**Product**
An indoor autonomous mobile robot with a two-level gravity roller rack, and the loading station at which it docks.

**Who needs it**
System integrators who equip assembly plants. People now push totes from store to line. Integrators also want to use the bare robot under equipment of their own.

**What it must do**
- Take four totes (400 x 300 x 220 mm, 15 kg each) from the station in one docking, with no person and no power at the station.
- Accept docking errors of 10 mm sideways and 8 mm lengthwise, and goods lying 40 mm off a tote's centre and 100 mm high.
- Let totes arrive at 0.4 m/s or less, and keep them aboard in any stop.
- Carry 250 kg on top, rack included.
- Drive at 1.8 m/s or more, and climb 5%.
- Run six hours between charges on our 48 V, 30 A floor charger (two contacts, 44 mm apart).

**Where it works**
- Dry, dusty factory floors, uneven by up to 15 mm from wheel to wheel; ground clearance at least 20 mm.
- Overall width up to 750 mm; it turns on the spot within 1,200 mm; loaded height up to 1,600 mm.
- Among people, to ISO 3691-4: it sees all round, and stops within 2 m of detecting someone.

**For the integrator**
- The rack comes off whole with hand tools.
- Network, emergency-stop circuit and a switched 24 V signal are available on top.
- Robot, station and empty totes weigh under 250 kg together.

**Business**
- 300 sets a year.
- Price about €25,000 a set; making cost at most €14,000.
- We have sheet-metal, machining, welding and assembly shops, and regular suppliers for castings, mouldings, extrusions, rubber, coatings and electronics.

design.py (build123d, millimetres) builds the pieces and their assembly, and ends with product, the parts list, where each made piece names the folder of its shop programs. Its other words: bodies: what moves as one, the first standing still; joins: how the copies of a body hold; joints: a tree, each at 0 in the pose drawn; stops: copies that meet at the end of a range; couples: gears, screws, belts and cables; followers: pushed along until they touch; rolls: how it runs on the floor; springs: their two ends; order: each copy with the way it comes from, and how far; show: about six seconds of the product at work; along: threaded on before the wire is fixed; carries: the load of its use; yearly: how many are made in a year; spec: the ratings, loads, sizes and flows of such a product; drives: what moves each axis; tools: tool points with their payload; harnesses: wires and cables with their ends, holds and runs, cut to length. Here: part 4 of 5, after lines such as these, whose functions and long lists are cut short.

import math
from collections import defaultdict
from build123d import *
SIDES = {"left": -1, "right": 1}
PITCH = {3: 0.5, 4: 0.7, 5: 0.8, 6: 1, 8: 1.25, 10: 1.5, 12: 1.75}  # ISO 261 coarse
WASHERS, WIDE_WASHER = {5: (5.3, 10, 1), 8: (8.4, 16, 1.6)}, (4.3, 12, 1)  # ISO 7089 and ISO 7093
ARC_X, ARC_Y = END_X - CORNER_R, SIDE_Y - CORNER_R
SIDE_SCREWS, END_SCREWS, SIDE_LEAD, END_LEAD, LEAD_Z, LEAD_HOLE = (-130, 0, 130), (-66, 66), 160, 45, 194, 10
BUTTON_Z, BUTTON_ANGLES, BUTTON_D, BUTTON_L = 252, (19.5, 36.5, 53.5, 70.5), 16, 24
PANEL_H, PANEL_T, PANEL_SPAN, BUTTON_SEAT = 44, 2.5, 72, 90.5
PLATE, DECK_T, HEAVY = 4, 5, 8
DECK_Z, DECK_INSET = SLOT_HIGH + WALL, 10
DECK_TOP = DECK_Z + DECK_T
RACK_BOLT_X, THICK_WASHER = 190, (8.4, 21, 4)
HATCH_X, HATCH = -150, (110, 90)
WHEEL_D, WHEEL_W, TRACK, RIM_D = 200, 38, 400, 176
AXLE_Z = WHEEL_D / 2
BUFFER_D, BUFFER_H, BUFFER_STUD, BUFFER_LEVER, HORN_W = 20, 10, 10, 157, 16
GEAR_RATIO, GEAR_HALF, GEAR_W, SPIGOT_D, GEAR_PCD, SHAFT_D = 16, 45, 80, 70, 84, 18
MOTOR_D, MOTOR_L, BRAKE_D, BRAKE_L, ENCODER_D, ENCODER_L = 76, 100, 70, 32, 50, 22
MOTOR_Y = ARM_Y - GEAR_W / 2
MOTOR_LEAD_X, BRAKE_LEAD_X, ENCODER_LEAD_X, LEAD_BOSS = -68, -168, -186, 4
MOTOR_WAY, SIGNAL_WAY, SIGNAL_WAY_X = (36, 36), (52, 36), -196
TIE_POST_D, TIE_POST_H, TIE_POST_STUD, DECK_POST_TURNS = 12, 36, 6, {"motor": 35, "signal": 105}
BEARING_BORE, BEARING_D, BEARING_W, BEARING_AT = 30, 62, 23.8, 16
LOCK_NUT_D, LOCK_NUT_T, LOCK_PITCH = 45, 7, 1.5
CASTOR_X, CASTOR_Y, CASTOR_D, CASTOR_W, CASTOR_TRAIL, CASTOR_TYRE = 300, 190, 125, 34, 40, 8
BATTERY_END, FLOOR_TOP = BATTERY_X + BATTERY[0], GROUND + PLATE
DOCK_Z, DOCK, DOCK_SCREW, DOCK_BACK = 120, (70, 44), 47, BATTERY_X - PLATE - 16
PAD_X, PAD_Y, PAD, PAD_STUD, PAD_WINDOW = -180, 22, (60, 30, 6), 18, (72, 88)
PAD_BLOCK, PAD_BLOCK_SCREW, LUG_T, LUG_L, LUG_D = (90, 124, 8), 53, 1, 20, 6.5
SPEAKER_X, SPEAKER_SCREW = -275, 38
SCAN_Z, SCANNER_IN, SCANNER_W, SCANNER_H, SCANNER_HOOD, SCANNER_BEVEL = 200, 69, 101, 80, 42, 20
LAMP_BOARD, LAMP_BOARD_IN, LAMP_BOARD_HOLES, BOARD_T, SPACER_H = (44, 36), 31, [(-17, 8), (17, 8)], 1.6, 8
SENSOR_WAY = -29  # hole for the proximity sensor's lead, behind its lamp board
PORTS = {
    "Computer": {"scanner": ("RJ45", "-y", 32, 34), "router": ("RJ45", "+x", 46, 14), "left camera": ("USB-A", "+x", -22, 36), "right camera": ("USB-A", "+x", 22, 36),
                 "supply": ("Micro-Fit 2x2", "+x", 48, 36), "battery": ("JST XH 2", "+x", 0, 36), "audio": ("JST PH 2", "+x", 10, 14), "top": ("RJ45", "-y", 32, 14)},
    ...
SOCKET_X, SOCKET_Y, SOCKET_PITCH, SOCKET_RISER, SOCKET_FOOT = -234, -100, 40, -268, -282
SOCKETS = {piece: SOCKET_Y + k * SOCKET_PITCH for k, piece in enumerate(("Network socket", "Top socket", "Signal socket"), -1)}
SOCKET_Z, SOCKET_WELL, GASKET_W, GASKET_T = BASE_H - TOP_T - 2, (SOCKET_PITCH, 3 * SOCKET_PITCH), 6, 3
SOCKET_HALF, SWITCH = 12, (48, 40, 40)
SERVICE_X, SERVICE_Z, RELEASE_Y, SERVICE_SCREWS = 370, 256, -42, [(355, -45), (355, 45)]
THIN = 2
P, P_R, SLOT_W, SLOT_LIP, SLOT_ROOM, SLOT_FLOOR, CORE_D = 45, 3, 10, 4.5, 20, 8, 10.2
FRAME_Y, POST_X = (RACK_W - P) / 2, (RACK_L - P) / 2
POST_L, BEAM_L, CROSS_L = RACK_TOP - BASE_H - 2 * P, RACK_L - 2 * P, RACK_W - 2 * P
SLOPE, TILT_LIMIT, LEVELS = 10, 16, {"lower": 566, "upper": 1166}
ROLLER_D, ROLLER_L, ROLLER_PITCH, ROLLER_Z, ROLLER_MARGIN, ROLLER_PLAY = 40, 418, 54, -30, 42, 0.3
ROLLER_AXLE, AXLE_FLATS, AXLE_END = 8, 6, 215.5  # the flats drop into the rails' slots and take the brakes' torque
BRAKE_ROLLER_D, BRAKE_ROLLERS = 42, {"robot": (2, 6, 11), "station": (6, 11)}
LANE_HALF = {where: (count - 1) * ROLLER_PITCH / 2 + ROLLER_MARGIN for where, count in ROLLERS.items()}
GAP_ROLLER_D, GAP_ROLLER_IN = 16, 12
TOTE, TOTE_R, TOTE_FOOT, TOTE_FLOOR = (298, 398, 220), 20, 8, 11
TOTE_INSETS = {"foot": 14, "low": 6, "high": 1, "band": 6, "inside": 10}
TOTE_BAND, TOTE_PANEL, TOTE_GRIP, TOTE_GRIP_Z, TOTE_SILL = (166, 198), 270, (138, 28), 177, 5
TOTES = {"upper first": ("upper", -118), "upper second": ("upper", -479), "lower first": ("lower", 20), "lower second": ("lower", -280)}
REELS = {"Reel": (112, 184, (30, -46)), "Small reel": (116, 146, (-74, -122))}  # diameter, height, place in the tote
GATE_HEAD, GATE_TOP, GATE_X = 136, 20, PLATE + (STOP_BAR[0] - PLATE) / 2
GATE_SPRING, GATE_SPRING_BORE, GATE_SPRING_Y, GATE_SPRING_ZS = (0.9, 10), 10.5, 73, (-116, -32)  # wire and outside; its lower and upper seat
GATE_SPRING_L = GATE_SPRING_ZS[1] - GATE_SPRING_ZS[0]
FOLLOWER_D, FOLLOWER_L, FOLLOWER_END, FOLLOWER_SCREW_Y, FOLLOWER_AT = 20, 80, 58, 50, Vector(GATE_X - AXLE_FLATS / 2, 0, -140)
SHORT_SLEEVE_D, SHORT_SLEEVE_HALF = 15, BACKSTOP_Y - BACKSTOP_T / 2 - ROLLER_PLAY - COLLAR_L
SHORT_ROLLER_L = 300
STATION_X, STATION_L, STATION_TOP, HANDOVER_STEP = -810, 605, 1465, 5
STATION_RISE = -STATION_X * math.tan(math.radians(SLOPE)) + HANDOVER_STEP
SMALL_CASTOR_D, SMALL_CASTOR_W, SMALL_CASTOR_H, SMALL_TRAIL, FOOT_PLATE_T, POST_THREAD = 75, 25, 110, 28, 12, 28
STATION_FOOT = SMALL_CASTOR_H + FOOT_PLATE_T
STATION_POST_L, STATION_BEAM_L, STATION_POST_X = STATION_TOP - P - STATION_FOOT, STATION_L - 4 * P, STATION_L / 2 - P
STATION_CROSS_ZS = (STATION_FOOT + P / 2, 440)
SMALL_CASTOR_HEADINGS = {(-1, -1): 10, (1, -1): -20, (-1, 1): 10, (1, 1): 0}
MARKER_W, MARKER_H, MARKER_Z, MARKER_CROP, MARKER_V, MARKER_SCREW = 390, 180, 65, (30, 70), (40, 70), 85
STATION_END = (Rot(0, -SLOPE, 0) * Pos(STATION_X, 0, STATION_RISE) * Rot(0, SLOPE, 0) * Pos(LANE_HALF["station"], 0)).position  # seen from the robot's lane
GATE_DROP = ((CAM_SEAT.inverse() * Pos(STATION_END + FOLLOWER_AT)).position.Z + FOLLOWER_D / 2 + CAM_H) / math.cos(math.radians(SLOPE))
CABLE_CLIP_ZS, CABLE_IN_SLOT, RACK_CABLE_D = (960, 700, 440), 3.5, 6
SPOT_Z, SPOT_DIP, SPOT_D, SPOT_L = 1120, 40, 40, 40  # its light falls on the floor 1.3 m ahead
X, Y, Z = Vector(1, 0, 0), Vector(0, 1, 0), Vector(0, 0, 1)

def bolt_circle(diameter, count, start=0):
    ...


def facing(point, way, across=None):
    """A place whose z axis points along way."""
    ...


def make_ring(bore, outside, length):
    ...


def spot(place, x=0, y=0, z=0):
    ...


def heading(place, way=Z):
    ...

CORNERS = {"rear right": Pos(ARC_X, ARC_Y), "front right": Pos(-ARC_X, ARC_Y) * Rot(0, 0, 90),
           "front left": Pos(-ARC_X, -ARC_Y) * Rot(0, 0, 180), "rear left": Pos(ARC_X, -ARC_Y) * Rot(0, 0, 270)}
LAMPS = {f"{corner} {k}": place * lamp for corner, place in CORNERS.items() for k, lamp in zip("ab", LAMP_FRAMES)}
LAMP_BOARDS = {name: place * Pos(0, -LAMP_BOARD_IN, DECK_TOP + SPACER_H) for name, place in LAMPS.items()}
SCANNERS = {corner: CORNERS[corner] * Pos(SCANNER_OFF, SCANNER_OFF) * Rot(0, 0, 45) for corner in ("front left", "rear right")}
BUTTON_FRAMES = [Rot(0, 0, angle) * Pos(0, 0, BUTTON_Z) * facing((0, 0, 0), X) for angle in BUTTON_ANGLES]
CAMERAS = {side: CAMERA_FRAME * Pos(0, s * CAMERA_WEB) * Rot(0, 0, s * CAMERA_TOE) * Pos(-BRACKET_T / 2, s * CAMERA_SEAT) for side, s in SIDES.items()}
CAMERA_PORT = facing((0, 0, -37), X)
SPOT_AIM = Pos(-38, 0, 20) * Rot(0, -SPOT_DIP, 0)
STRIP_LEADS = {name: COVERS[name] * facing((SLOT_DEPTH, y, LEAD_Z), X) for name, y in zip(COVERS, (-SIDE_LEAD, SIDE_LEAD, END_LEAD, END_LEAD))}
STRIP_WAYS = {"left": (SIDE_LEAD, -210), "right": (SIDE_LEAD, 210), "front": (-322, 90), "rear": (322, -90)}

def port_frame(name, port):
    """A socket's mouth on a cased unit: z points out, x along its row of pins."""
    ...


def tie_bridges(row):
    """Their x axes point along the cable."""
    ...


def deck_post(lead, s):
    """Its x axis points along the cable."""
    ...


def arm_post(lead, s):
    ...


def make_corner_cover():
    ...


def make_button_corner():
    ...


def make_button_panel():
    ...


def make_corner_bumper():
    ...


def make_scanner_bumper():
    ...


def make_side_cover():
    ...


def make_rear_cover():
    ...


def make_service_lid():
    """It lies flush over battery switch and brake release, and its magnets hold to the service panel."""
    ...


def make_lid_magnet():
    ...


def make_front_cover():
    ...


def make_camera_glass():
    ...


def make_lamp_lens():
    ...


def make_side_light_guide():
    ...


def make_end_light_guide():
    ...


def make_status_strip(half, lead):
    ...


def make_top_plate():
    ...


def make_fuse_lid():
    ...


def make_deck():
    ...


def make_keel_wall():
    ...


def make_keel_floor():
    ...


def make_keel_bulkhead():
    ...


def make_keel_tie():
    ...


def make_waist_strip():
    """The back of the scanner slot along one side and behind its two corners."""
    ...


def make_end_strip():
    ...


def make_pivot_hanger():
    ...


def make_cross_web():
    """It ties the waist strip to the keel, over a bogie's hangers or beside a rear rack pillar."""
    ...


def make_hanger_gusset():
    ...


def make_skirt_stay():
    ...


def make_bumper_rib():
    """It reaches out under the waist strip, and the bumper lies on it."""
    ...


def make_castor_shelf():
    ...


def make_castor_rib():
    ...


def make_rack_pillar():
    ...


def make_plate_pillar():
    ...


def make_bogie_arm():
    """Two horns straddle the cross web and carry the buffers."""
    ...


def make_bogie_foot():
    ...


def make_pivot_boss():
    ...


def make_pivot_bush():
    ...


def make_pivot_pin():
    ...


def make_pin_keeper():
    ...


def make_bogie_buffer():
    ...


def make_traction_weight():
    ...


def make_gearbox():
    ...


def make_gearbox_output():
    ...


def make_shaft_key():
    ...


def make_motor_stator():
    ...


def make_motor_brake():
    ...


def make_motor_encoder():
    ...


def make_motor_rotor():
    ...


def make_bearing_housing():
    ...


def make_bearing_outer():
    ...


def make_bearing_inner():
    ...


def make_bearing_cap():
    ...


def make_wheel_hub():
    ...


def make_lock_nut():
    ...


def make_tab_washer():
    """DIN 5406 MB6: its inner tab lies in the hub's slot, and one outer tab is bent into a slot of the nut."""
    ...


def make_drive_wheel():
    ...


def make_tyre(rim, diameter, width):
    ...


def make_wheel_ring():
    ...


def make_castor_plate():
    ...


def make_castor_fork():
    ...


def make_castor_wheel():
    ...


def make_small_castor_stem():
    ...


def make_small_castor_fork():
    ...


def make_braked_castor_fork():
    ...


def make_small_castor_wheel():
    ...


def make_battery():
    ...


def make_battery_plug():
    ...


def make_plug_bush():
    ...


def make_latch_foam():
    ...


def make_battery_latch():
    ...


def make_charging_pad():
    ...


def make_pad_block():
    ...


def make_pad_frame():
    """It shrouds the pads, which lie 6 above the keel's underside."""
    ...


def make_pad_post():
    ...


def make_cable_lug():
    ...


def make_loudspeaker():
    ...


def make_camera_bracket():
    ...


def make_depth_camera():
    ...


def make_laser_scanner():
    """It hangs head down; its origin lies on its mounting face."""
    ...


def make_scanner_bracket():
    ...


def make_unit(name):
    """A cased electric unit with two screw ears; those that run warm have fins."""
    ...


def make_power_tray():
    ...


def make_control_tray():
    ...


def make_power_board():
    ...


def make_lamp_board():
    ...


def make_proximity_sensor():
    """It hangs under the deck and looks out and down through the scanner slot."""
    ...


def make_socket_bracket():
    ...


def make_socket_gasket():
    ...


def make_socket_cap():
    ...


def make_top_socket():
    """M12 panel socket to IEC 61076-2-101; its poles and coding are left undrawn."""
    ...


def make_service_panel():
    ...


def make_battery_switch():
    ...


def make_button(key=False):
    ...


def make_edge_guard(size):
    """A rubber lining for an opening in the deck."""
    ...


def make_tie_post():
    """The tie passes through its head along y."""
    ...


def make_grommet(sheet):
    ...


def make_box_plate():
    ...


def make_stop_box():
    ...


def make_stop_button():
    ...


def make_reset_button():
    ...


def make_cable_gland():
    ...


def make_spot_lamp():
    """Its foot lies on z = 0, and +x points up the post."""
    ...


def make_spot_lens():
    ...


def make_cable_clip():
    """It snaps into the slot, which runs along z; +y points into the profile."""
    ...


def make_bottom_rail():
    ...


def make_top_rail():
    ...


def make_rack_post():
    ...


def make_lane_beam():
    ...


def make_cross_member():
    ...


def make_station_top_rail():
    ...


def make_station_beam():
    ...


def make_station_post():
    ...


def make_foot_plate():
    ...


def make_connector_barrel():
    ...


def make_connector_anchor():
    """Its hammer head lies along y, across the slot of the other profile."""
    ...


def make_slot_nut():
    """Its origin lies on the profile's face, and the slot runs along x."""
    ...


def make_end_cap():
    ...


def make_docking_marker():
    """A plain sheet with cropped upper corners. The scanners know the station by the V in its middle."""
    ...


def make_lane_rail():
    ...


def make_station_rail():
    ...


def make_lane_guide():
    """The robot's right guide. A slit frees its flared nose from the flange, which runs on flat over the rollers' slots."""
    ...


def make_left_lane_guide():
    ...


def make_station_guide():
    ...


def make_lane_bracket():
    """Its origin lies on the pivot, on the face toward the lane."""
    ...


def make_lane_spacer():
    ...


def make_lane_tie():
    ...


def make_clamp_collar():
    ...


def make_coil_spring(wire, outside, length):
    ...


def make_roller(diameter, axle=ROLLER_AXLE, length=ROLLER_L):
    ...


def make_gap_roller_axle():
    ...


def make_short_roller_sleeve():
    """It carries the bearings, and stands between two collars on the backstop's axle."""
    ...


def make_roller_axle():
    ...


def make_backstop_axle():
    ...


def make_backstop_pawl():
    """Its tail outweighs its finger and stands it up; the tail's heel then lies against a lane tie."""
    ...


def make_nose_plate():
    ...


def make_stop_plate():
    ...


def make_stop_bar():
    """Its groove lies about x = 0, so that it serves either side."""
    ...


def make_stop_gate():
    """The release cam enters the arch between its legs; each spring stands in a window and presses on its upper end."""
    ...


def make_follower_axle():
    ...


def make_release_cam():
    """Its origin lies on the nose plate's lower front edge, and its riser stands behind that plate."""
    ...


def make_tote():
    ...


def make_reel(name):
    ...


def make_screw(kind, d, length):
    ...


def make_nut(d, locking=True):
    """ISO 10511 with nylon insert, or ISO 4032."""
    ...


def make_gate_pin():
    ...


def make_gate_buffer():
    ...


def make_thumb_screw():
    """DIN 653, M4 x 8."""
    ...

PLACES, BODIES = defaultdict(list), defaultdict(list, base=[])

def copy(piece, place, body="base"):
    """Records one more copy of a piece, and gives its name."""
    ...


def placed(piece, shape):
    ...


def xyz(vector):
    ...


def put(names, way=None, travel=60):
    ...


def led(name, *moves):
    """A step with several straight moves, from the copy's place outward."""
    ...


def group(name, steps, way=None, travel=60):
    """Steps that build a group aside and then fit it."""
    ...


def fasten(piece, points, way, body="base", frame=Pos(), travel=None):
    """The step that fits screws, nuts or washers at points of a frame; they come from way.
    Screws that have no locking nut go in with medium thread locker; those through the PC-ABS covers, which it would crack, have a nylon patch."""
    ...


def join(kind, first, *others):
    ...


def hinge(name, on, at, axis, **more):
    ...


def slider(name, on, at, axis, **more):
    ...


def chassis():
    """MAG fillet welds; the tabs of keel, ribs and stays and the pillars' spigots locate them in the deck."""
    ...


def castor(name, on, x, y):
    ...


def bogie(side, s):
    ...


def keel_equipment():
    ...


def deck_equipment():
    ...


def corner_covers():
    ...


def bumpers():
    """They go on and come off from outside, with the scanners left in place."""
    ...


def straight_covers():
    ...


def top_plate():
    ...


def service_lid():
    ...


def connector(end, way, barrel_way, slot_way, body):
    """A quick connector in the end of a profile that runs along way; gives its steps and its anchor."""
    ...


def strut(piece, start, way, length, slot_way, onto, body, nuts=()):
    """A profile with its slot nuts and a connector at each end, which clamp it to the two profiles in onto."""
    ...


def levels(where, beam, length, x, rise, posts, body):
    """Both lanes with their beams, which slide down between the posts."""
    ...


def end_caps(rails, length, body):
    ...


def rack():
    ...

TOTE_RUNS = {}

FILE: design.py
def station():
    """It only stands on the floor in front of the robot; nothing ties the two together."""
    body, steps, posts = "station", [], {}
    slider(body, "base", (STATION_X, 0, STATION_FOOT), -X, range=[0, 600], loose=True, after=TOTE_RUNS)
    tops = {s: copy("Station top rail", facing((STATION_X - STATION_L / 2, s * FRAME_Y, STATION_TOP - P / 2), X, Z), body) for s in (-1, 1)}
    for e, s in SMALL_CASTOR_HEADINGS:
        foot = Vector(STATION_X + e * STATION_POST_X, s * FRAME_Y, STATION_FOOT)
        posts[e, s] = copy("Station post", Pos(foot), body)
        post = [put(posts[e, s])]
        for k in (-1, 1):
            more, anchor = connector(foot + (k * P / 2, 0, STATION_POST_L), -Z, Y, X, body)
            join("clamp", anchor, tops[s])
            post += more
        steps += group(posts[e, s], post, Z if steps else None)
    marker = Pos(STATION_X + STATION_L / 2, 0)
    marker_spots = [(0, s * MARKER_SCREW, STATION_CROSS_ZS[0]) for s in (-1, 1)]
    for z in STATION_CROSS_ZS[::-1]:
        for e in (-1, 1):
            nuts = [(spot(marker, *p), X) for p in marker_spots if e == 1 and p[2] == z]
            steps += group(*strut("Cross member", (STATION_X + e * (STATION_L - P) / 2, -CROSS_L / 2, z), Y, CROSS_L, Z, [posts[e, -1], posts[e, 1]], body, nuts), -Z, z - 80)
    for s in (-1, 1):
        steps += group(*strut("Station beam", (STATION_X - STATION_BEAM_L / 2, s * FRAME_Y, STATION_CROSS_ZS[0]), X, STATION_BEAM_L, Z, [posts[-1, s], posts[1, s]], body), -Z)
    for (e, s), turn in SMALL_CASTOR_HEADINGS.items():
        foot = Pos(STATION_X + e * STATION_POST_X, s * FRAME_Y, SMALL_CASTOR_H) * Rot(0, 0, 90 - 90 * e)
        place = Pos(spot(foot, P / 2, 0, -SMALL_CASTOR_H)) * Rot(0, 0, turn)
        axle = place * facing((SMALL_TRAIL, 0, SMALL_CASTOR_D / 2), Y)
        name, kind = f"station castor {len(PLACES['Foot plate']) + 1}", "Braked" if e == 1 else "Small"
        swivel = hinge(f"{name} swivel", body, spot(place, 0, 0, SMALL_CASTOR_H - 8), Z)
        wheel = hinge(f"{name} wheel", swivel, axle.position, heading(axle))
        steps += [put(copy("Foot plate", foot, body), -Z, 20), fasten("Sunk screw M12x35", [(-P / 2, 0, 0)], -Z, body, foot),
                  put([copy("Small castor stem", place, body), copy(f"{kind} castor fork", place, swivel), copy("Small castor wheel", axle, wheel)], -Z, 40)]
    steps += [*levels("station", "Station beam", STATION_BEAM_L, STATION_X, STATION_RISE, posts, body), put(tops.values(), -X, STATION_L + 10),
              *end_caps(tops.values(), STATION_L, body), put(copy("Docking marker", marker, body), X, 20),
              fasten("Button screw M8x12", [(THIN, y, z) for _, y, z in marker_spots], X, body, marker)]
    return group(body, steps, -X, 200)


def totes():
    track, lean = ROLLER_Z + BRAKE_ROLLER_D / 2, (TOTE_INSETS["low"] - TOTE_INSETS["high"]) / (TOTE_BAND[0] - TOTE_FOOT)
    steps, rest = [], LANE_HALF["robot"] + GATE_X - TOTE[0] / 2 + TOTE_INSETS["low"] - lean * (GATE_TOP - track - TOTE_FOOT)
    for name, (level, at) in TOTES.items():
        body, place = f"{name} tote", Pos(0, 0, LEVELS[level]) * Rot(0, SLOPE, 0) * Pos(at, 0, track)
        if at < -LANE_HALF["robot"]:
            place *= Pos(0, 0, STATION_END.Z)
        TOTE_RUNS[body] = rest - at - TOTE[0] * ("second" in name)
        slider(body, f"{level} lane", place.position, heading(place, X), range=[0, TOTE_RUNS[body]], loose=True,
               **({"after": {f"{level} first tote": TOTE_RUNS[f"{level} first tote"]}} if "second" in name else {}))
        way = [Z * 300] if level == "upper" else [heading(place) * 10, heading(place, -X) * 1400]
        steps += [led(copy("Tote", place, body), *way)]
        if name == "upper first":
            for reel, (_, _, (x, y)) in REELS.items():
                steps += [put(copy(reel, place * Pos(x, y, TOTE_FLOOR), body), heading(place), 230)]
                join("rests", f"{reel}-1", "Tote-1")
    return steps


ORDER = [*chassis(), *[step for side, s in SIDES.items() for step in (*castor(f"rear {side}", "base", CASTOR_X, s * CASTOR_Y), *bogie(side, s))],
         *corner_covers(), *deck_equipment(), *keel_equipment(), *straight_covers(), *bumpers(), *top_plate(), *service_lid(), *rack(), *station(), *totes()]


# ---------------------------------------------------------------- wiring
# Supply rails
#   48 V 26 A   battery > main fuse 30 A > battery switch
#   48 V 30 A   charging pads > charge diode > the battery's own charge poles; the diode keeps the pads dead off the charger
#   48 V 24 A   battery switch > contactors K1 and K2 in series > distribution block, 2 x 15 A > motor controllers
#               K1 closes first and fills the controllers' 2 mF through the resistor across K2, with 1.2 A at most; K2 follows after 0.5 s
#               above 57 V the shunt regulator on the block burns what braking gives back and the battery doesn't take;
#               it has a 10 A fuse of its own, and its thermal contact makes the safety controller drop K1 and K2
#   48 V 2 A    battery switch > board fuse 4 A > power board, which cuts itself off above 60 V and has a self-resetting fuse at each outlet
#   24 V 2 A    power board > safety controller > scanners, contactor coils, controllers' logic and brakes, signal socket > warning spot
#   12 V 2 A    power board > computer (and by USB the two cameras), router
#   5 V 1.5 A   power board > two chains of four lamp boards > proximity sensors, status strips
# Motors, brakes, encoders   each side's motor controller, by the harnesses "motor" and "brake and encoder"
# Scanners                   safety controller (two OSSD lines each), and Ethernet to computer or router; from the wheel speeds it picks one of
#                            16 monitoring cases by four input pairs: 8 speeds forward, 2 in reverse (to 0.5 m/s), 4 turns, docking and standstill
# Warning spot               safety controller, by the signal socket; the lanes work by gravity and by the docking move, and have no wires
# Cameras, loudspeaker, BMS  computer; CAN runs from it over the power board and the safety controller to both motor controllers
# Emergency stop             two channels through the 8-pole top socket to the safety controller; like a scanner's stop it is of category 1 (SS1):
#                            the drives slow down at 1.6 m/s2, and at standstill, or as soon as a wheel leaves that ramp, the safety controller
#                            drops K1, K2 and both STO inputs; the brakes then close
# Stop, resume, mode, release   safety controller
# Power button               power board: a press starts its converters, which it then holds on; the next shuts the computer down and lets them go
HARNESSES = []
COLOURS = ("white", "brown", "green", "yellow", "grey", "pink", "blue", "violet", "orange", "white-blue", "white-green", "brown-green", "white-yellow")
HEAVY_WIRE, BATTERY_AMPS, MOTOR_AMPS = "6 mm2 silicone", 26, 12
CAN = ("CANH", "CANL")
STOP_NETS = ("TEST1", "STOP1", "TEST2", "STOP2", "+24V", "RESET")
SPOT_NETS, SPOT_AMPS = ("SPOT", "GND"), 0.3


def end(on, by, frame):
    return {"on": on, "by": by, "at": xyz(frame.position), "out": xyz(heading(frame)), "row": xyz(heading(frame, X))}


def port(name, socket, number=1):
    return end(f"{name}-{number}", PORTS[name][socket][0], PLACES[name][number - 1] * port_frame(name, socket))


def header(board, ref):
    return {"board": "Power board-1" if board == "power" else f"Lamp board-{list(LAMPS).index(board) + 1}", "ref": ref}


def tied(row, bundle):
    """A row of ties round a bundle of that diameter, with the lengths between them."""
    places, way = tie_bridges(row), []
    for place in places:
        way += [round(1.008 * (places[1].position - places[0].position).length),
                {"tie": "Deck-1", "at": xyz(spot(place, 0, 0, DECK_TOP + bundle / 2 + 0.2)), "along": xyz(heading(place, X))}]
    return way[1:]


def posted(place, bundle):
    """A tie round a bundle of that diameter, on the post that stands at place."""
    number = [post.position for post in PLACES["Tie post"]].index(place.position) + 1
    return {"tie": f"Tie post-{number}", "at": xyz(spot(place, 0, 0, TIE_POST_H + bundle / 2 + 0.2)), "along": xyz(heading(place, X))}


def colour(net, pin):
    return "red" if net.startswith("+") else "black" if net == "GND" else COLOURS[pin - 1]


def wires(nets, size, amps, to="b", first=1, start="a"):
    return [[net, f"{start}.{first + k}", f"{to}.{k + 1}", f"{size} {colour(net, first + k)}", amps] for k, net in enumerate(nets)]


def cable(kind, diameter, nets=(), amps=0.2):
    cores = [[net, str(pin), str(pin), COLOURS[pin - 1], amps] for pin, net in enumerate(nets, 1)]
    return {"kind": kind, "d": diameter, "from": "a", "to": "b", **({"cores": cores} if nets else {"amps": amps})}


def harness(name, ends, runs, load, cover=None, holds=(), after="Button nut-5"):
    """A run lists ends, free lengths, points and holds in turn; load is a list of wires, a cable, or a tuple of cables.
    Harnesses are laid while the deck and the keel are still open."""
    holds, laid = dict(holds), []
    for run in runs:
        via = []
        for item in run:
            if isinstance(item, dict):
                holds[f"hold{len(holds) + 1}"] = item
                item = f"hold{len(holds)}"
            via.append(xyz(item) if isinstance(item, (tuple, Vector)) else item)
        laid.append({"via": via, "cover": cover} if cover else via)
    content = {"wires": load} if isinstance(load, list) else {"cables": [load] if isinstance(load, dict) else list(load)}
    HARNESSES.append({"name": name.capitalize(), "after": after, "ends": ends, "holds": holds, "runs": laid, **content})


def link(name, a, b, way, load, cover=None, **more):
    harness(name, {"a": a, "b": b}, [["a", *way, "b"]], load, cover, **more)


def battery_pole(y):
    return end("Battery plug-1", "lead", facing((DOCK_BACK, y, DOCK_Z + 10), -X))


def top_socket(piece):
    return end(f"{piece}-1", "lead", facing((SOCKET_X, SOCKETS[piece], SOCKET_Z - SOCKET_HALF), -Z))


def top_plug(piece, poles):
    return end(f"{piece}-1", f"M12 {poles}", Pos(SOCKET_X, SOCKETS[piece], SOCKET_Z + SOCKET_HALF)) | {"fitted_in_place": True}


def power_wiring():
    def switch(x, y, way):
        return end("Battery switch-1", "ferrule", facing((SERVICE_X - THIN + x, y, SERVICE_Z), way))

    plus, driven = wires(["+48V"], HEAVY_WIRE, BATTERY_AMPS), wires(["+48V"], HEAVY_WIRE, 2 * MOTOR_AMPS)
    link("battery plus", battery_pole(-24), port("Main fuse", "in"), [180, (-138, -24, 155), (-130, -26, 215), (-105, -26, 244)], plus, after="Battery-1")
    link("battery minus", battery_pole(24), port("Distribution block", "minus"), [250, (-138, 22, 155), (-130, 18, 215), (-95, 16, 246)],
         wires(["GND"], HEAVY_WIRE, BATTERY_AMPS), after="Battery-1")
    link("fuse to switch", port("Main fuse", "out"), switch(-SWITCH[2], -14, -X),
         [105, (25, -48, 238), *tied("battery", 5.5), 130, (262, -48, 243), (295, -20, 254)], plus)
    link("switch to contactor", switch(-SWITCH[2], 14, -X), port("Contactor", "in"), [55], driven)
    link("contactor bridge", port("Contactor", "out"), port("Contactor", "in", 2), [38], driven)
    link("contactor to block", port("Contactor", "out", 2), port("Distribution block", "plus"), [44], driven)
    link("switch to board fuse", switch(-30, SWITCH[0] / 2, Y), port("Board fuse", "in"),
         [135, (330, 52, 256), (290, 50, 248), *tied("board fuse", 5.5), 70, (0, 48, 236)], wires(["+48V"], HEAVY_WIRE, 2))
    harness("board supply", {"a": header("power", "J1"), "b": port("Board fuse", "out"), "c": port("Distribution block", "return")},
            [["a", 180, (195, 128, 274), (110, 88, 272), "fork"], ["fork", 100, (15, 52, 268), "b"], ["fork", 40, "c"]],
            wires(["+48V"], "AWG18", 2) + wires(["GND"], "AWG18", 2, "c", 2), holds={"fork": {"at": [62, 68, 268], "along": xyz(Vector(-2, -1).normalized())}})
    for name, x in (("in", 178), ("out", 86)):
        link(f"precharge {name}", port("Contactor", f"tap {name}", 2), port("Precharge resistor", name), [52, (x, -15, 245)], wires(["+48V"], "2.5 mm2 silicone", 1.2))
    link("shunt regulator", port("Distribution block", "shunt"), port("Shunt regulator", "bus"), [185, (-70, 6, 266), (-115, -15, 268), (-128, -60, 261)],
         wires(["+48V", "GND"], "2.5 mm2 silicone", MOTOR_AMPS))
    minus, charge = (end(f"Pad post-{k}", "ring M5", place * facing((LUG_L, 0, LUG_D / 2), X, Z)) | {"drawn": f"Cable lug-{k}"} for k, place in enumerate(PLACES["Cable lug"], 1))
    under, over = (end("Battery plug-1", "lead", facing((DOCK_BACK + 5, s * PAD_Y, DOCK_Z + s * DOCK[1] / 2), Z * s)) for s in (-1, 1))
    link("left charging pad", under, minus, [72, (-113, -PAD_Y, 63)], wires(["GND"], HEAVY_WIRE, 30), after="Cable lug-1")
    link("right charging pad", charge, port("Charge diode", "in"), [275, (-120, 30, 66), (-124, 44, 110), (-146, 42, 165), (-146, 32, 218), (-143, 55, 246)],
         wires(["+CHARGE"], HEAVY_WIRE, 30), after="Cable lug-2")
    link("charge diode", port("Charge diode", "out"), over, [165, (-114, 52, 246), (-110, 28, 216)], wires(["+CHARGE"], HEAVY_WIRE, 30), after="Battery-1")
    link("computer supply", header("power", "J2"), port("Computer", "supply"),
         [130, (55, 84, 262), (10, 84, 250), *tied("computer", 4), 145, (-190, 72, 254), (-240, 50, 260)], wires(["+12V_PC", "GND", *CAN], "AWG22", 1.7), "twisted")
    link("router supply", header("power", "J3"), port("Router", "supply"),
         [120, (55, 140, 254), (15, 148, 246), *tied("router", 3), 80], wires(["+12V_NET", "GND"], "AWG24", 0.4), "twisted")
    link("safety supply", header("power", "J4"), port("Safety controller", "supply"),
         [172, (186, 52, 254), (188, 16, 242), (188, -20, 242), (180, -52, 242)], wires(["+24V", "GND", *CAN], "AWG22", 2), "twisted")


def drive_wiring():
    supply_ways = {"left": [115, (25, -55, 254), *tied("left supply", 8), 135, (20, -200, 232), (-2, -232, 240)],
                   "right": [62, *tied("right supply", 8), 110, (12, 172, 238), (-6, 200, 241)]}
    control_ways = {"left": [140, (50, -170, 260), (0, -200, 248)],
                    "right": [216, (92, -52, 246), (76, -30, 240), (74, -10, 238), (74, 35, 238), (46, 68, 232), *tied("right drive", 5), 165, (42, 178, 238), (28, 226, 241), (-10, 236, 241)]}
    for number, (side, s) in enumerate(SIDES.items(), 1):
        def boss(piece, x, diameter):
            return end(f"{piece}-{number}", "lead", facing((x, s * MOTOR_Y, AXLE_Z + diameter / 2 + LEAD_BOSS), Z))

        def socket(name):
            return port("Motor controller", name, number)

        link(f"{side} drive supply", port("Distribution block", side), socket("supply"), supply_ways[side], wires(["+48V", "GND"], "2.5 mm2 silicone", MOTOR_AMPS))
        link(f"{side} drive control", port("Safety controller", f"{side} drive"), socket("control"), control_ways[side],
             wires(["+24V", "GND", *CAN, "STO1", "STO2", "A", "A_N", "B", "B_N"], "AWG26", 0.5), "twisted")
        link(f"{side} motor", boss("Motor stator", MOTOR_LEAD_X, MOTOR_D), socket("motor"),
             [16, posted(arm_post("motor", s), 7), 155, (MOTOR_LEAD_X - 5, s * (MOTOR_Y - 2), DECK_Z), (MOTOR_LEAD_X + 6, s * MOTOR_Y, 262), posted(deck_post("motor", s), 7),
              125, (2, s * 175, 268), (-2, s * 208, 264)], wires("UVW", "1.5 mm2 silicone", MOTOR_AMPS), "braid")
        harness(f"{side} brake and encoder",
                {"a": boss("Motor encoder", ENCODER_LEAD_X, ENCODER_D), "b": socket("encoder"), "c": boss("Motor brake", BRAKE_LEAD_X, BRAKE_D), "d": socket("brake")},
                [["a", 39, "arm", 145, (SIGNAL_WAY_X, s * (MOTOR_Y - 6), DECK_Z), (SIGNAL_WAY_X + 4, s * (MOTOR_Y + 8), 262), "deck",
                  95, (-224, s * 193, 264), (-226, s * 214, 262), "b"], ["c", 35, "arm"], ["deck", 88, (-216, s * 190, 254), (-218, s * 214, 249), "d"]],
                wires(["+5V", "GND", "A", "A_N", "B", "B_N", "HALL_U", "HALL_V", "HALL_W", "THERMISTOR"], "AWG28 flex", 0.1)
                + wires(["+BRAKE", "BRAKE_RETURN"], "AWG24 flex", 0.4, "d", start="c"), "twisted",
                holds={"arm": posted(arm_post("signal", s), 5), "deck": posted(deck_post("signal", s), 5)})

def data_wiring():
    def scanner(number, z):
        return end(f"Laser scanner-{number}", "lead", list(SCANNERS.values())[number - 1] * facing((-SCANNER_W / 2, 0, z), -X))

    network, safe = cable("Cat6", 3.8), cable("12x0.14 cable", 5.8, ["+24V", "GND", "OSSD1", "OSSD2", *[f"FIELD_{pair}{k}" for pair in "ABCD" for k in (1, 2)]])
    link("front scanner", scanner(1, 232), port("Safety controller", "front scanner"),
         [105, (-268, -167, 231), (-240, -170, 229), *tied("front scanner", safe["d"]), 135, (20, -168, 242)], safe)
    link("rear scanner", scanner(2, 232), port("Safety controller", "rear scanner"),
         [160, (276, 158, 234), (282, 128, 234), (308, 96, 231), *tied("rear scanner", safe["d"]), 170, (304, -72, 240), (255, -102, 244)], safe)
    link("front scanner network", scanner(1, 246), port("Computer", "scanner"), [115, (-279, -160, 248), (-292, -120, 256)], network)
    link("rear scanner network", scanner(2, 246), port("Router", "scanner"),
         [138, (268, 164, 244), (230, 166, 234), *tied("network", 3.8), 97], network)
    link("router network", port("Computer", "router"), port("Router", "computer"), [200, (-215, 50, 239), (-176, 76, 240), (-168, 112, 240), (-190, 132, 241)], network)
    link("top network", top_socket("Network socket"), port("Computer", "top"), [140, (-238, -141, 256), (-262, -144, 238), (-292, -126, 238)], network)
    link("battery data", battery_pole(0), port("Computer", "battery"), [255, (-150, 0, 155), (-165, 0, 225), (-205, 0, 260)], wires(CAN, "AWG24", 0.1), "twisted",
         after="Battery-1")
    link("loudspeaker", end("Loudspeaker-1", "lead", facing((SPEAKER_X + 18, 0, FLOOR_TOP + 23), X)), port("Computer", "audio"),
         [300, (-215, 6, 80), (-190, 10, 160), (-192, 10, 222), (-215, 10, 238)], wires(["SPK_P", "SPK_N"], "AWG24", 0.6), "twisted", after="Loudspeaker-1")
    for number, (side, s) in enumerate(SIDES.items(), 1):
        link(f"{side} camera", end(f"Depth camera-{number}", "USB-C", CAMERAS[side] * CAMERA_PORT), port("Computer", f"{side} camera"),
             [380, (-318, s * 16, 70), (-275, s * 19, 76), (-222, s * 22, 112), (-182, s * 24, 185), (-182, s * 24, 230), (-215, s * 22, 259)],
             cable("USB cable", 4, amps=0.5), after="Nut M4-2")


def safety_wiring():
    link("stop loop", top_socket("Top socket"), port("Safety controller", "stop loop"),
         [115, (-230, -94, 246), (-205, -85, 230), *tied("stop loop", 4.5), 170, (-30, -100, 232), (10, -120, 244), (50, -131, 245)], wires(STOP_NETS, "AWG24", 0.1), "braid")
    link("top module", top_socket("Signal socket"), port("Safety controller", "spot"),
         [110, (-229, -60, 246), (-203, -58, 230), *tied("top", 3), 190, (-45, -74, 234), (-12, -90, 244), (25, -100, 249), (55, -107, 245)],
         wires(SPOT_NETS, "AWG24", SPOT_AMPS), "twisted")
    link("shunt contact", port("Shunt regulator", "thermal"), port("Safety controller", "shunt"),
         [205, (-72, -96, 261), (-20, -92, 262), (40, -103, 264)], wires(["+24V", "SHUNT_COOL"], "AWG24", 0.1), "twisted")
    coils = [[f"{k}_{net}" for net in ("COIL", "RETURN", "TEST", "MIRROR")] for k in ("K1", "K2")]
    harness("contactor coils", {"a": port("Safety controller", "contactors"), "b": port("Contactor", "coil"), "c": port("Contactor", "coil", 2)},
            [["a", 135, (155, -60, 264), (220, -42, 264), "b"], ["a", 75, (134, -48, 268), "c"]], wires(coils[0], "AWG24", 0.2) + wires(coils[1], "AWG24", 0.2, "c", 5))
    link("brake release", port("Safety controller", "release"), end("Black button-3", "solder", PLACES["Black button"][2] * facing((0, 0, -BUTTON_L), -Z)),
         [195, (245, -120, 258), (305, -52, 258)], wires(["+24V", "RELEASE"], "AWG24", 0.1), "twisted")
    corner = CORNERS["rear left"]
    buttons = {name: end(on, "solder", corner * frame * facing((0, 0, BUTTON_SEAT - BUTTON_L), -Z))
               for name, on, frame in zip(("stop", "resume", "power", "mode"), ("Red button-1", "Black button-1", "Black button-2", "Key switch-1"), BUTTON_FRAMES)}
    link("power button", header("power", "J7"), buttons.pop("power"),
         [285, (196, 52, 272), (198, 0, 280), (215, -60, 278), (270, -80, 256), *tied("power button", 2.4), 130, (296, -176, 234), (330, -206, 240)],
         wires(["WAKE", "KEY"], "AWG26", 0.1), "twisted")
    harness("corner buttons", {"a": port("Safety controller", "buttons"), **buttons},
            [["a", 135, (260, -168, BUTTON_Z), "fan"], *[["fan", 70, name] for name in buttons]],
            [wire for k, name in enumerate(buttons) for wire in wires(["+24V", name.upper()], "AWG26", 0.1, name, 2 * k + 1)],
            holds={"fan": {"at": xyz(spot(corner, 0, 0, BUTTON_Z)), "along": xyz(heading(corner, (X + Y).normalized()))}})


def rack_wiring():
    gland, last = PLACES["Cable gland"][0], f"Cable clip-{len(PLACES['Cable clip'])}"
    clips = [{"by": f"Cable clip-{k}", "at": xyz(spot(place, 0, CABLE_IN_SLOT)), "along": xyz(heading(place, -Z))} for k, place in enumerate(PLACES["Cable clip"], 1)]
    link("stop box", end("Reset button-1", "lead", gland * Pos(0, 0, -22)), top_plug("Top socket", 8),
         [34, {"by": "Cable gland-1", "at": xyz(spot(gland, 0, 0, 12)), "along": [0, 0, -1]}, 121, (-POST_X, -306, 1020), clips[0], 260, clips[1], 260, clips[2],
          370, (-POST_X - 2, -296, 405), (-362, -297, 378), (-372, -255, 360), (-320, -180, 372), (-250, -114, 378)], cable("6x0.34 cable", RACK_CABLE_D, STOP_NETS), after=last)
    link("warning spot", end("Spot lamp-1", "lead", PLACES["Spot lamp"][0] * SPOT_AIM * facing((-SPOT_D / 2, 0, 12), -X)), top_plug("Signal socket", 4),
         [110, clips[3], 260, clips[4], 260, clips[5], 215, (-366, 264, 402), (-370, 240, 372), (-350, 200, 358), clips[6], 160, clips[7],
          215, (-334, -80, 354), (-300, -104, 378), (-254, -76, 380)], cable("2x0.5 cable", RACK_CABLE_D, SPOT_NETS, SPOT_AMPS), after=last)


def lamp_wiring():
    bus, right, left = (wires([plus, "GND", "BUS"], "AWG24", 0.8) for plus in ("+5V", "+5V_RIGHT>+5V", "+5V_LEFT>+5V"))
    link("right lamp feed", header("power", "J5"), header("rear right b", "J2"), [205, (222, 82, 256), (270, 74, 268), (320, 105, 270), (358, 127, 258)], right, "twisted")
    link("left lamp feed", header("power", "J6"), header("rear left a", "J1"),
         [130, (222, 68, 252), (280, 56, 236), *tied("rear lamps", 4), 145, (306, -66, 228), (338, -85, 242), (360, -124, 256)], left, "twisted")
    for (side, s), rear, front in zip(SIDES.items(), (("rear left b", "J2"), ("rear right a", "J1")), (("front left a", "J1"), ("front right b", "J2"))):
        link(f"{side} lamp chain", header(*rear), header(*front),
             [130, (228, s * 252, 254), (180, s * 243, 234), *tied(f"{side} lamps", 3),
              295, (-40, s * 254, 227), (-190, s * 254, 232), (-228, s * 255, 254)], bus, "twisted")
    for corner, place in CORNERS.items():
        link(f"{corner} lamps", header(f"{corner} a", "J2"), header(f"{corner} b", "J1"), [150, spot(place, -24, 42, 263), spot(place, 42, -24, 263)], bus, "twisted")
    for number, (name, lamp) in enumerate(LAMP_BOARDS.items(), 1):
        link(f"{name} sensor", end(f"Proximity sensor-{number}", "lead", lamp * facing((0, 3, -19), -Y)), header(name, "J3"),
             [85, spot(lamp, 0, -21, -20), spot(lamp, 0, SENSOR_WAY, -10), spot(lamp, -1, SENSOR_WAY, 10), spot(lamp, -4, -21, 19)],
             wires(["+5V", "GND", "SDA", "SCL"], "AWG28", 0.1), "twisted")
    for name, strip, board, length, arch in (("left", "Side status strip-1", "rear left b", 250, (235, -238, 256)),
                                             ("right", "Side status strip-2", "rear right a", 275, (255, 232, 262)),
                                             ("front", "End status strip-1", "front right a", 270, (-346, 150, 262)),
                                             ("rear", "End status strip-2", "rear left a", 270, (346, -150, 262))):
        lead, way = STRIP_LEADS[name], STRIP_WAYS[name]
        slack = [spot(lead, 0, 0, 18) - Z * 6, spot(lead, 0, 0, 34) - Z * 24, spot(lead, 0, 0, 52) - Z * 6]  # lets the cover come off far enough to unplug it
        link(f"{name} status strip", end(strip, "JST GH 3", lead * Pos(0, 0, -0.7)), header(board, "J4"),
             [length, *slack, (*way, DECK_Z - 10), (*way, DECK_TOP + 10), arch], wires(["+5V", "GND", "STRIP"], "AWG28", 0.3), "twisted")


for lay in (power_wiring, drive_wiring, data_wiring, safety_wiring, rack_wiring, lamp_wiring):
    lay()

# ---------------------------------------------------------------- assembly
if __name__ == "__main__":
    assembly = Compound(children=[
        *placed("Keel floor", make_keel_floor()),  # Keel floor
        *placed("Keel wall", make_keel_wall()),  # Keel wall
        *placed("Keel bulkhead", make_keel_bulkhead()),  # Keel bulkhead
        *placed("Keel tie", make_keel_tie()),  # Keel tie
        *placed("Deck", make_deck()),  # Deck
        *placed("Waist strip", make_waist_strip()),  # Waist strip
        *placed("Pivot hanger", make_pivot_hanger()),  # Pivot hanger
        *placed("Hanger gusset", make_hanger_gusset()),  # Hanger gusset
        *placed("Bumper rib", make_bumper_rib()),  # Bumper rib
        *placed("Skirt stay", make_skirt_stay()),  # Skirt stay
        *placed("Castor rib", make_castor_rib()),  # Castor rib
        *placed("Castor shelf", make_castor_shelf()),  # Castor shelf
        *placed("Cross web", make_cross_web()),  # Cross web
        *placed("End strip", make_end_strip()),  # End strip
        *placed("Rack pillar", make_rack_pillar()),  # Rack pillar
        *placed("Plate pillar", make_plate_pillar()),  # Plate pillar
        *placed("Castor plate", make_castor_plate()),  # Castor plate
        *placed("Castor fork", make_castor_fork()),  # Castor fork
        *placed("Castor wheel", make_castor_wheel()),  # Castor wheel
        *placed("Castor tyre", make_tyre(CASTOR_D - 2 * CASTOR_TYRE, CASTOR_D, CASTOR_W)),  # Castor tyre
        *placed("Button screw M8x12", make_screw("Button screw", 8, 12)),  # Button screw M8x12
        *placed("Bogie arm", make_bogie_arm()),  # Bogie arm
        *placed("Bogie foot", make_bogie_foot()),  # Bogie foot
        *placed("Pivot boss", make_pivot_boss()),  # Pivot boss
        *placed("Pivot bush", make_pivot_bush()),  # Pivot bush
        *placed("Gearbox output", make_gearbox_output()),  # Gearbox output
        *placed("Motor rotor", make_motor_rotor()),  # Motor rotor
        *placed("Motor stator", make_motor_stator()),  # Motor stator
        *placed("Gearbox", make_gearbox()),  # Gearbox
        *placed("Motor brake", make_motor_brake()),  # Motor brake
        *placed("Motor encoder", make_motor_encoder()),  # Motor encoder
        *placed("Bearing housing", make_bearing_housing()),  # Bearing housing
        *placed("Bearing outer", make_bearing_outer()),  # Bearing outer
        *placed("Wheel hub", make_wheel_hub()),  # Wheel hub
        *placed("Bearing inner", make_bearing_inner()),  # Bearing inner
        *placed("Bearing cap", make_bearing_cap()),  # Bearing cap
        *placed("Shaft key", make_shaft_key()),  # Shaft key
        *placed("Lock nut", make_lock_nut()),  # Lock nut
        *placed("Tab washer", make_tab_washer()),  # Tab washer
        *placed("Drive wheel", make_drive_wheel()),  # Drive wheel
        *placed("Drive tyre", make_tyre(RIM_D, WHEEL_D, WHEEL_W)),  # Drive tyre
        *placed("Bogie buffer", make_bogie_buffer()),  # Bogie buffer
        *placed("Cap screw M8x60", make_screw("Cap screw", 8, 60)),  # Cap screw M8x60
        *placed("Tie post", make_tie_post()),  # Tie post
        *placed("Wheel ring", make_wheel_ring()),  # Wheel ring
        *placed("Cap screw M6x20", make_screw("Cap screw", 6, 20)),  # Cap screw M6x20
        *placed("Traction weight", make_traction_weight()),  # Traction weight
        *placed("Cap screw M10x35", make_screw("Cap screw", 10, 35)),  # Cap screw M10x35
        *placed("Pivot pin", make_pivot_pin()),  # Pivot pin
        *placed("Pin keeper", make_pin_keeper()),  # Pin keeper
        *placed("Cap screw M5x12", make_screw("Cap screw", 5, 12)),  # Cap screw M5x12
        *placed("Pad block", make_pad_block()),  # Pad block
        *placed("Pad frame", make_pad_frame()),  # Pad frame
        *placed("Pad post", make_pad_post()),  # Pad post
        *placed("Washer M5", make_ring(*WASHERS[5])),  # Washer M5
        *placed("Cap screw M4x20", make_screw("Cap screw", 4, 20)),  # Cap screw M4x20
        *placed("Charging pad", make_charging_pad()),  # Charging pad
        *placed("Sunk screw M5x25", make_screw("Sunk screw", 5, 25)),  # Sunk screw M5x25
        *placed("Nut M5", make_nut(5)),  # Nut M5
        *placed("Sunk screw M5x30", make_screw("Sunk screw", 5, 30)),  # Sunk screw M5x30
        *placed("Cable lug", make_cable_lug()),  # Cable lug
        *placed("Camera bracket", make_camera_bracket()),  # Camera bracket
        *placed("Depth camera", make_depth_camera()),  # Depth camera
        *placed("Cap screw M3x8", make_screw("Cap screw", 3, 8)),  # Cap screw M3x8
        *placed("Battery plug", make_battery_plug()),  # Battery plug
        *placed("Plug bush", make_plug_bush()),  # Plug bush
        *placed("Wide washer", make_ring(*WIDE_WASHER)),  # Wide washer
        *placed("Cap screw M4x8", make_screw("Cap screw", 4, 8)),  # Cap screw M4x8
        *placed("Cap screw M4x12", make_screw("Cap screw", 4, 12)),  # Cap screw M4x12
        *placed("Loudspeaker", make_loudspeaker()),  # Loudspeaker
        *placed("Button screw M4x16", make_screw("Button screw", 4, 16)),  # Button screw M4x16
        *placed("Nut M4", make_nut(4)),  # Nut M4
        *placed("Battery", make_battery()),  # Battery
        *placed("Battery latch", make_battery_latch()),  # Battery latch
        *placed("Latch foam", make_latch_foam()),  # Latch foam
        *placed("Button screw M4x6", make_screw("Button screw", 4, 6)),  # Button screw M4x6
        *placed("Corner cover", make_corner_cover()),  # Corner cover
        *placed("Lamp lens", make_lamp_lens()),  # Lamp lens
        *placed("Button screw M4x8", make_screw("Button screw", 4, 8)),  # Button screw M4x8
        *placed("Scanner bumper", make_scanner_bumper()),  # Scanner bumper
        *placed("Corner bumper", make_corner_bumper()),  # Corner bumper
        *placed("Button screw M4x10", make_screw("Button screw", 4, 10)),  # Button screw M4x10
        *placed("Button corner", make_button_corner()),  # Button corner
        *placed("Button panel", make_button_panel()),  # Button panel
        *placed("Red button", make_button()),  # Red button
        *placed("Button nut", make_ring(BUTTON_D, 20, 4)),  # Button nut
        *placed("Black button", make_button()),  # Black button
        *placed("Key switch", make_button(key=True)),  # Key switch
        *placed("Hatch guard", make_edge_guard(HATCH)),  # Hatch guard
        *placed("Motor lead guard", make_edge_guard(MOTOR_WAY)),  # Motor lead guard
        *placed("Signal lead guard", make_edge_guard(SIGNAL_WAY)),  # Signal lead guard
        *placed("Deck grommet", make_grommet(DECK_T)),  # Deck grommet
        *placed("Waist grommet", make_grommet(PLATE)),  # Waist grommet
        *placed("Power tray", make_power_tray()),  # Power tray
        *placed("Cap screw M4x10", make_screw("Cap screw", 4, 10)),  # Cap screw M4x10
        *placed("Control tray", make_control_tray()),  # Control tray
        *placed("Computer", make_unit("Computer")),  # Computer
        *placed("Router", make_unit("Router")),  # Router
        *placed("Motor controller", make_unit("Motor controller")),  # Motor controller
        *placed("Safety controller", make_unit("Safety controller")),  # Safety controller
        *placed("Main fuse", make_unit("Main fuse")),  # Main fuse
        *placed("Board fuse", make_unit("Board fuse")),  # Board fuse
        *placed("Distribution block", make_unit("Distribution block")),  # Distribution block
        *placed("Contactor", make_unit("Contactor")),  # Contactor
        *placed("Precharge resistor", make_unit("Precharge resistor")),  # Precharge resistor
        *placed("Shunt regulator", make_unit("Shunt regulator")),  # Shunt regulator
        *placed("Charge diode", make_unit("Charge diode")),  # Charge diode
        *placed("Board spacer", make_ring(3.2, 6, SPACER_H)),  # Board spacer
        *placed("Power board", make_power_board()),  # Power board
        *placed("Cap screw M3x14", make_screw("Cap screw", 3, 14)),  # Cap screw M3x14
        *placed("Laser scanner", make_laser_scanner()),  # Laser scanner
        *placed("Scanner bracket", make_scanner_bracket()),  # Scanner bracket
        *placed("Button screw M5x10", make_screw("Button screw", 5, 10)),  # Button screw M5x10
        *placed("Cap screw M5x8", make_screw("Cap screw", 5, 8)),  # Cap screw M5x8
        *placed("Lamp board", make_lamp_board()),  # Lamp board
        *placed("Proximity sensor", make_proximity_sensor()),  # Proximity sensor
        *placed("Cap screw M3x20", make_screw("Cap screw", 3, 20)),  # Cap screw M3x20
        *placed("Socket bracket", make_socket_bracket()),  # Socket bracket
        *placed("Top socket", make_top_socket()),  # Top socket
        *placed("Signal socket", make_top_socket()),  # Signal socket
        *placed("Network socket", make_top_socket()),  # Network socket
        *placed("Socket gasket", make_socket_gasket()),  # Socket gasket
        *placed("Socket cap", make_socket_cap()),  # Socket cap
        *placed("Socket nut", make_ring(12, 17, 3)),  # Socket nut
        *placed("Cap screw M4x6", make_screw("Cap screw", 4, 6)),  # Cap screw M4x6
        *placed("Service panel", make_service_panel()),  # Service panel
        *placed("Battery switch", make_battery_switch()),  # Battery switch
        *placed("Switch nut", make_ring(22, 30, 5)),  # Switch nut
        *placed("Side cover", make_side_cover()),  # Side cover
        *placed("Side status strip", make_status_strip(ARC_X, SIDE_LEAD)),  # Side status strip
        *placed("Side light guide", make_side_light_guide()),  # Side light guide
        *placed("Front cover", make_front_cover()),  # Front cover
        *placed("End status strip", make_status_strip(ARC_Y, END_LEAD)),  # End status strip
        *placed("End light guide", make_end_light_guide()),  # End light guide
        *placed("Camera glass", make_camera_glass()),  # Camera glass
        *placed("Rear cover", make_rear_cover()),  # Rear cover
        *placed("Top plate", make_top_plate()),  # Top plate
        *placed("Sunk screw M6x16", make_screw("Sunk screw", 6, 16)),  # Sunk screw M6x16
        *placed("Fuse lid", make_fuse_lid()),  # Fuse lid
        *placed("Thumb screw", make_thumb_screw()),  # Thumb screw
        *placed("Service lid", make_service_lid()),  # Service lid
        *placed("Lid magnet", make_lid_magnet()),  # Lid magnet
        *placed("Bottom rail", make_bottom_rail()),  # Bottom rail
        *placed("Top rail", make_top_rail()),  # Top rail
        *placed("Thick washer", make_ring(*THICK_WASHER)),  # Thick washer
        *placed("Cap screw M8x70", make_screw("Cap screw", 8, 70)),  # Cap screw M8x70
        *placed("Cross member", make_cross_member()),  # Cross member
        *placed("Connector barrel", make_connector_barrel()),  # Connector barrel
        *placed("Connector anchor", make_connector_anchor()),  # Connector anchor
        *placed("Rack post", make_rack_post()),  # Rack post
        *placed("Slot nut", make_slot_nut()),  # Slot nut
        *placed("Lane beam", make_lane_beam()),  # Lane beam
        *placed("Lane bracket", make_lane_bracket()),  # Lane bracket
        *placed("Lane rail", make_lane_rail()),  # Lane rail
        *placed("Brake roller axle", make_roller_axle()),  # Brake roller axle
        *placed("Brake roller", make_roller(BRAKE_ROLLER_D)),  # Brake roller
        *placed("Roller axle", make_roller_axle()),  # Roller axle
        *placed("Roller", make_roller(ROLLER_D)),  # Roller
        *placed("Gap roller axle", make_gap_roller_axle()),  # Gap roller axle
        *placed("Gap roller", make_roller(GAP_ROLLER_D, AXLE_FLATS)),  # Gap roller
        *placed("Short roller", make_roller(ROLLER_D, axle=SHORT_SLEEVE_D, length=SHORT_ROLLER_L)),  # Short roller
        *placed("Short roller sleeve", make_short_roller_sleeve()),  # Short roller sleeve
        *placed("Stop plate", make_stop_plate()),  # Stop plate
        *placed("Stop bar", make_stop_bar()),  # Stop bar
        *placed("Button screw M5x20", make_screw("Button screw", 5, 20)),  # Button screw M5x20
        *placed("Stop gate", make_stop_gate()),  # Stop gate
        *placed("Follower roller", make_roller(FOLLOWER_D, length=FOLLOWER_L)),  # Follower roller
        *placed("Follower axle", make_follower_axle()),  # Follower axle
        *placed("Nose plate", make_nose_plate()),  # Nose plate
        *placed("Release cam", make_release_cam()),  # Release cam
        *placed("Gate pin", make_gate_pin()),  # Gate pin
        *placed("Gate buffer", make_gate_buffer()),  # Gate buffer
        *placed("Shut gate spring", make_coil_spring(*GATE_SPRING, GATE_SPRING_L)),  # Shut gate spring
        *placed("Open gate spring", make_coil_spring(*GATE_SPRING, GATE_SPRING_L - GATE_DROP)),  # Open gate spring
        *placed("Lane tie", make_lane_tie()),  # Lane tie
        *placed("Lane guide", make_lane_guide()),  # Lane guide
        *placed("Left lane guide", make_left_lane_guide()),  # Left lane guide
        *placed("Button screw M5x12", make_screw("Button screw", 5, 12)),  # Button screw M5x12
        *placed("Clamp collar", make_clamp_collar()),  # Clamp collar
        *placed("Backstop axle", make_backstop_axle()),  # Backstop axle
        *placed("Backstop pawl", make_backstop_pawl()),  # Backstop pawl
        *placed("Button screw M8x50", make_screw("Button screw", 8, 50)),  # Button screw M8x50
        *placed("Washer M8", make_ring(*WASHERS[8])),  # Washer M8
        *placed("Lane spacer", make_lane_spacer()),  # Lane spacer
        *placed("Nut M8", make_nut(8)),  # Nut M8
        *placed("Button screw M8x16", make_screw("Button screw", 8, 16)),  # Button screw M8x16
        *placed("End cap", make_end_cap()),  # End cap
        *placed("Stop box", make_stop_box()),  # Stop box
        *placed("Stop button", make_stop_button()),  # Stop button
        *placed("Reset button", make_reset_button()),  # Reset button
        *placed("Cable gland", make_cable_gland()),  # Cable gland
        *placed("Cable clip", make_cable_clip()),  # Cable clip
        *placed("Box plate", make_box_plate()),  # Box plate
        *placed("Cap screw M4x50", make_screw("Cap screw", 4, 50)),  # Cap screw M4x50
        *placed("Spot lamp", make_spot_lamp()),  # Spot lamp
        *placed("Spot lens", make_spot_lens()),  # Spot lens
        *placed("Station top rail", make_station_top_rail()),  # Station top rail
        *placed("Station post", make_station_post()),  # Station post
        *placed("Station beam", make_station_beam()),  # Station beam
        *placed("Foot plate", make_foot_plate()),  # Foot plate
        *placed("Sunk screw M12x35", make_screw("Sunk screw", 12, 35)),  # Sunk screw M12x35
        *placed("Small castor stem", make_small_castor_stem()),  # Small castor stem
        *placed("Small castor fork", make_small_castor_fork()),  # Small castor fork
        *placed("Small castor wheel", make_small_castor_wheel()),  # Small castor wheel
        *placed("Braked castor fork", make_braked_castor_fork()),  # Braked castor fork
        *placed("Station rail", make_station_rail()),  # Station rail
        *placed("Station guide", make_station_guide()),  # Station guide
        *placed("Docking marker", make_docking_marker()),  # Docking marker
        *placed("Tote", make_tote()),  # Tote
        *placed("Reel", make_reel("Reel")),  # Reel
        *placed("Small reel", make_reel("Small reel")),  # Small reel
    ])

# ---------------------------------------------------------------- product
MADE = {  # material, finish: pieces
    ("mild steel S235", "#1b1c1e paint"): ["Deck", "Keel wall", "Keel floor", "Keel bulkhead", "Keel tie", "Waist strip", "End strip", "Pivot hanger", "Cross web", "Castor shelf",
                                           "Castor rib", "Hanger gusset", "Bumper rib", "Skirt stay", "Rack pillar", "Plate pillar", "Bogie arm", "Bogie foot", "Pivot boss", "Box plate"],
    ("mild steel S235", "zinc steel"): ["Pin keeper", "Traction weight", "Bearing housing", "Bearing cap", "Wheel ring", "Battery latch", "Camera bracket", "Scanner bracket",
                                        "Socket bracket", "Service panel"],
    ("steel C45", "blackened steel"): ["Pivot pin", "Wheel hub"],
    ("stainless steel 304", "stainless steel"): ["Lane rail", "Station rail", "Lane tie", "Lane guide", "Left lane guide", "Station guide", "Lane bracket", "Stop plate", "Stop gate",
                                                 "Nose plate", "Release cam", "Backstop axle"],
    ("aluminium 6063-T6", "aluminium"): ["Bottom rail", "Top rail", "Rack post", "Lane beam", "Cross member", "Station top rail", "Station beam", "Station post"],
    ("aluminium 6061-T6", "aluminium"): ["Lane spacer", "Foot plate"],
    ("aluminium 5052-H32", "aluminium"): ["Top plate", "Fuse lid", "Power tray", "Control tray", "Docking marker"],
    ("PC-ABS", "#34383e plastic"): ["Side cover", "Front cover", "Rear cover", "Service lid", "Corner bumper", "Scanner bumper"],
    ("PC-ABS", "#222325 plastic"): ["Corner cover", "Button corner"],
    ("PA12", "#0e0e10 plastic"): ["Button panel"],
    ("PC", "white plastic"): ["Lamp lens"],
    ("acrylic", "#1f74f0 plastic"): ["Side light guide", "End light guide"],
    ("acrylic", "clear"): ["Camera glass"],
    ("acetal (POM)", "black plastic"): ["Pad block", "Pad frame", "Backstop pawl"],
    ("acetal (POM)", "white plastic"): ["Stop bar"],
    ("foam", "black rubber"): ["Socket gasket"],
    ("copper", "nickel"): ["Charging pad", "Pad post"],
    ("FR4", "green plastic"): ["Power board", "Lamp board"],
}


def thread(d, start, way, length, male=False, pitch=None):
    return {"male": male, "d": d, "pitch": pitch or PITCH[d], "from": xyz(start), "to": xyz(Vector(start) + way * length)}


def bought(name, finish, grams, threads=(), **more):
    return {"bought": name, "finish": finish, "grams": grams, **({"threads": list(threads)} if threads else {}), **more}


GEARMOTOR = "brushless motor 48 V 500 W 3100 rpm with hypoid gearbox 16:1, lip seal, spring-applied brake 24 V 1.5 N m and encoder 1024 lines with Hall tracks"
CASTOR = "swivel castor 125 mm, polyurethane, sealed ball bearings, 150 kg"
SMALL_CASTOR = "swivel castor 75 mm with M12 stem, 70 kg, plain or with total lock"
DRIVE_WHEEL = "drive wheel 200 x 38, polyurethane on aluminium, 300 kg"
WHEEL_BEARING = "double-row angular contact ball bearing 3206-2RS, 30 x 62 x 23.8"
ROLLER = "gravity conveyor roller 40 x 418 with shielded ball bearings and flatted axle 8"
BRAKE_ROLLER = "speed controller roller 42 x 418 with clear polyurethane sleeve and centrifugal brake, 0.3 m/s both ways, flatted axle 8"
GAP_ROLLER = "transfer roller 16 x 418, steel tube with shielded ball bearings and axle 6, 20 kg"
SHORT_ROLLER = "gravity conveyor roller 40 x 300 with shielded ball bearings on a sleeve for an axle of 12"
FOLLOWER = "gravity conveyor roller 20 x 80 with shielded ball bearings and flatted, cross-drilled axle 8"
CONNECTOR = "quick connector clamp for profile slot 10"
STOP_STATION = "emergency stop station with 2 NC contacts, reset button and M16 gland, 24 V 2 A"
SPOT = "blue LED warning spot lamp 24 V 6 W with foot and lead"
BUTTON_THREAD = [thread(BUTTON_D, (0, 0, 0), -Z, BUTTON_L, True, 1)]
BOUGHT = {
    "Gearbox": bought(GEARMOTOR, "aluminium", 1300, [thread(8, p, -Z, 18) for p in bolt_circle(GEAR_PCD, 4, 45)]),
    "Gearbox output": bought(GEARMOTOR, "steel", 700),
    "Motor stator": bought(GEARMOTOR, "black paint", 1600),
    "Motor rotor": bought(GEARMOTOR, "steel", 700),
    "Motor brake": bought(GEARMOTOR, "zinc steel", 550),
    "Motor encoder": bought(GEARMOTOR, "black plastic", 70),
    "Shaft key": bought("parallel key DIN 6885 A 6 x 6 x 32", "steel", 9, material="steel C45"),
    "Bearing outer": bought(WHEEL_BEARING, "steel", 190),
    "Bearing inner": bought(WHEEL_BEARING, "steel", 100),
    "Lock nut": bought("slotted nut DIN 981 KM6, M30 x 1.5", "steel", 42, [thread(BEARING_BORE, (0, 0, 0), Z, LOCK_NUT_T, pitch=LOCK_PITCH)]),
    "Tab washer": bought("tab washer DIN 5406 MB6", "steel", 8, material="steel DC01"),
    "Drive wheel": bought(DRIVE_WHEEL, "aluminium", 650),
    "Drive tyre": bought(DRIVE_WHEEL, "#2a2a2c plastic", 330),
    "Pivot bush": bought("flanged bush 20 x 23 x 21.5, PTFE-lined bronze", "bronze", 22, material="phosphor bronze"),
    "Bogie buffer": bought("hard rubber buffer 20 x 10, 85 Shore A, with stud M6", "black rubber", 10, [thread(6, (0, 0, 0), -Z, BUFFER_STUD, True)]),
    "Castor plate": bought(CASTOR, "black paint", 260),
    "Castor fork": bought(CASTOR, "black paint", 420),
    "Castor wheel": bought(CASTOR, "black plastic", 380),
    "Castor tyre": bought(CASTOR, "#58585a plastic", 120),
    "Small castor stem": bought(SMALL_CASTOR, "zinc steel", 110, [thread(12, (0, 0, SMALL_CASTOR_H), Z, 35, True)]),
    "Small castor fork": bought(SMALL_CASTOR, "zinc steel", 200),
    "Braked castor fork": bought(SMALL_CASTOR, "zinc steel", 250),
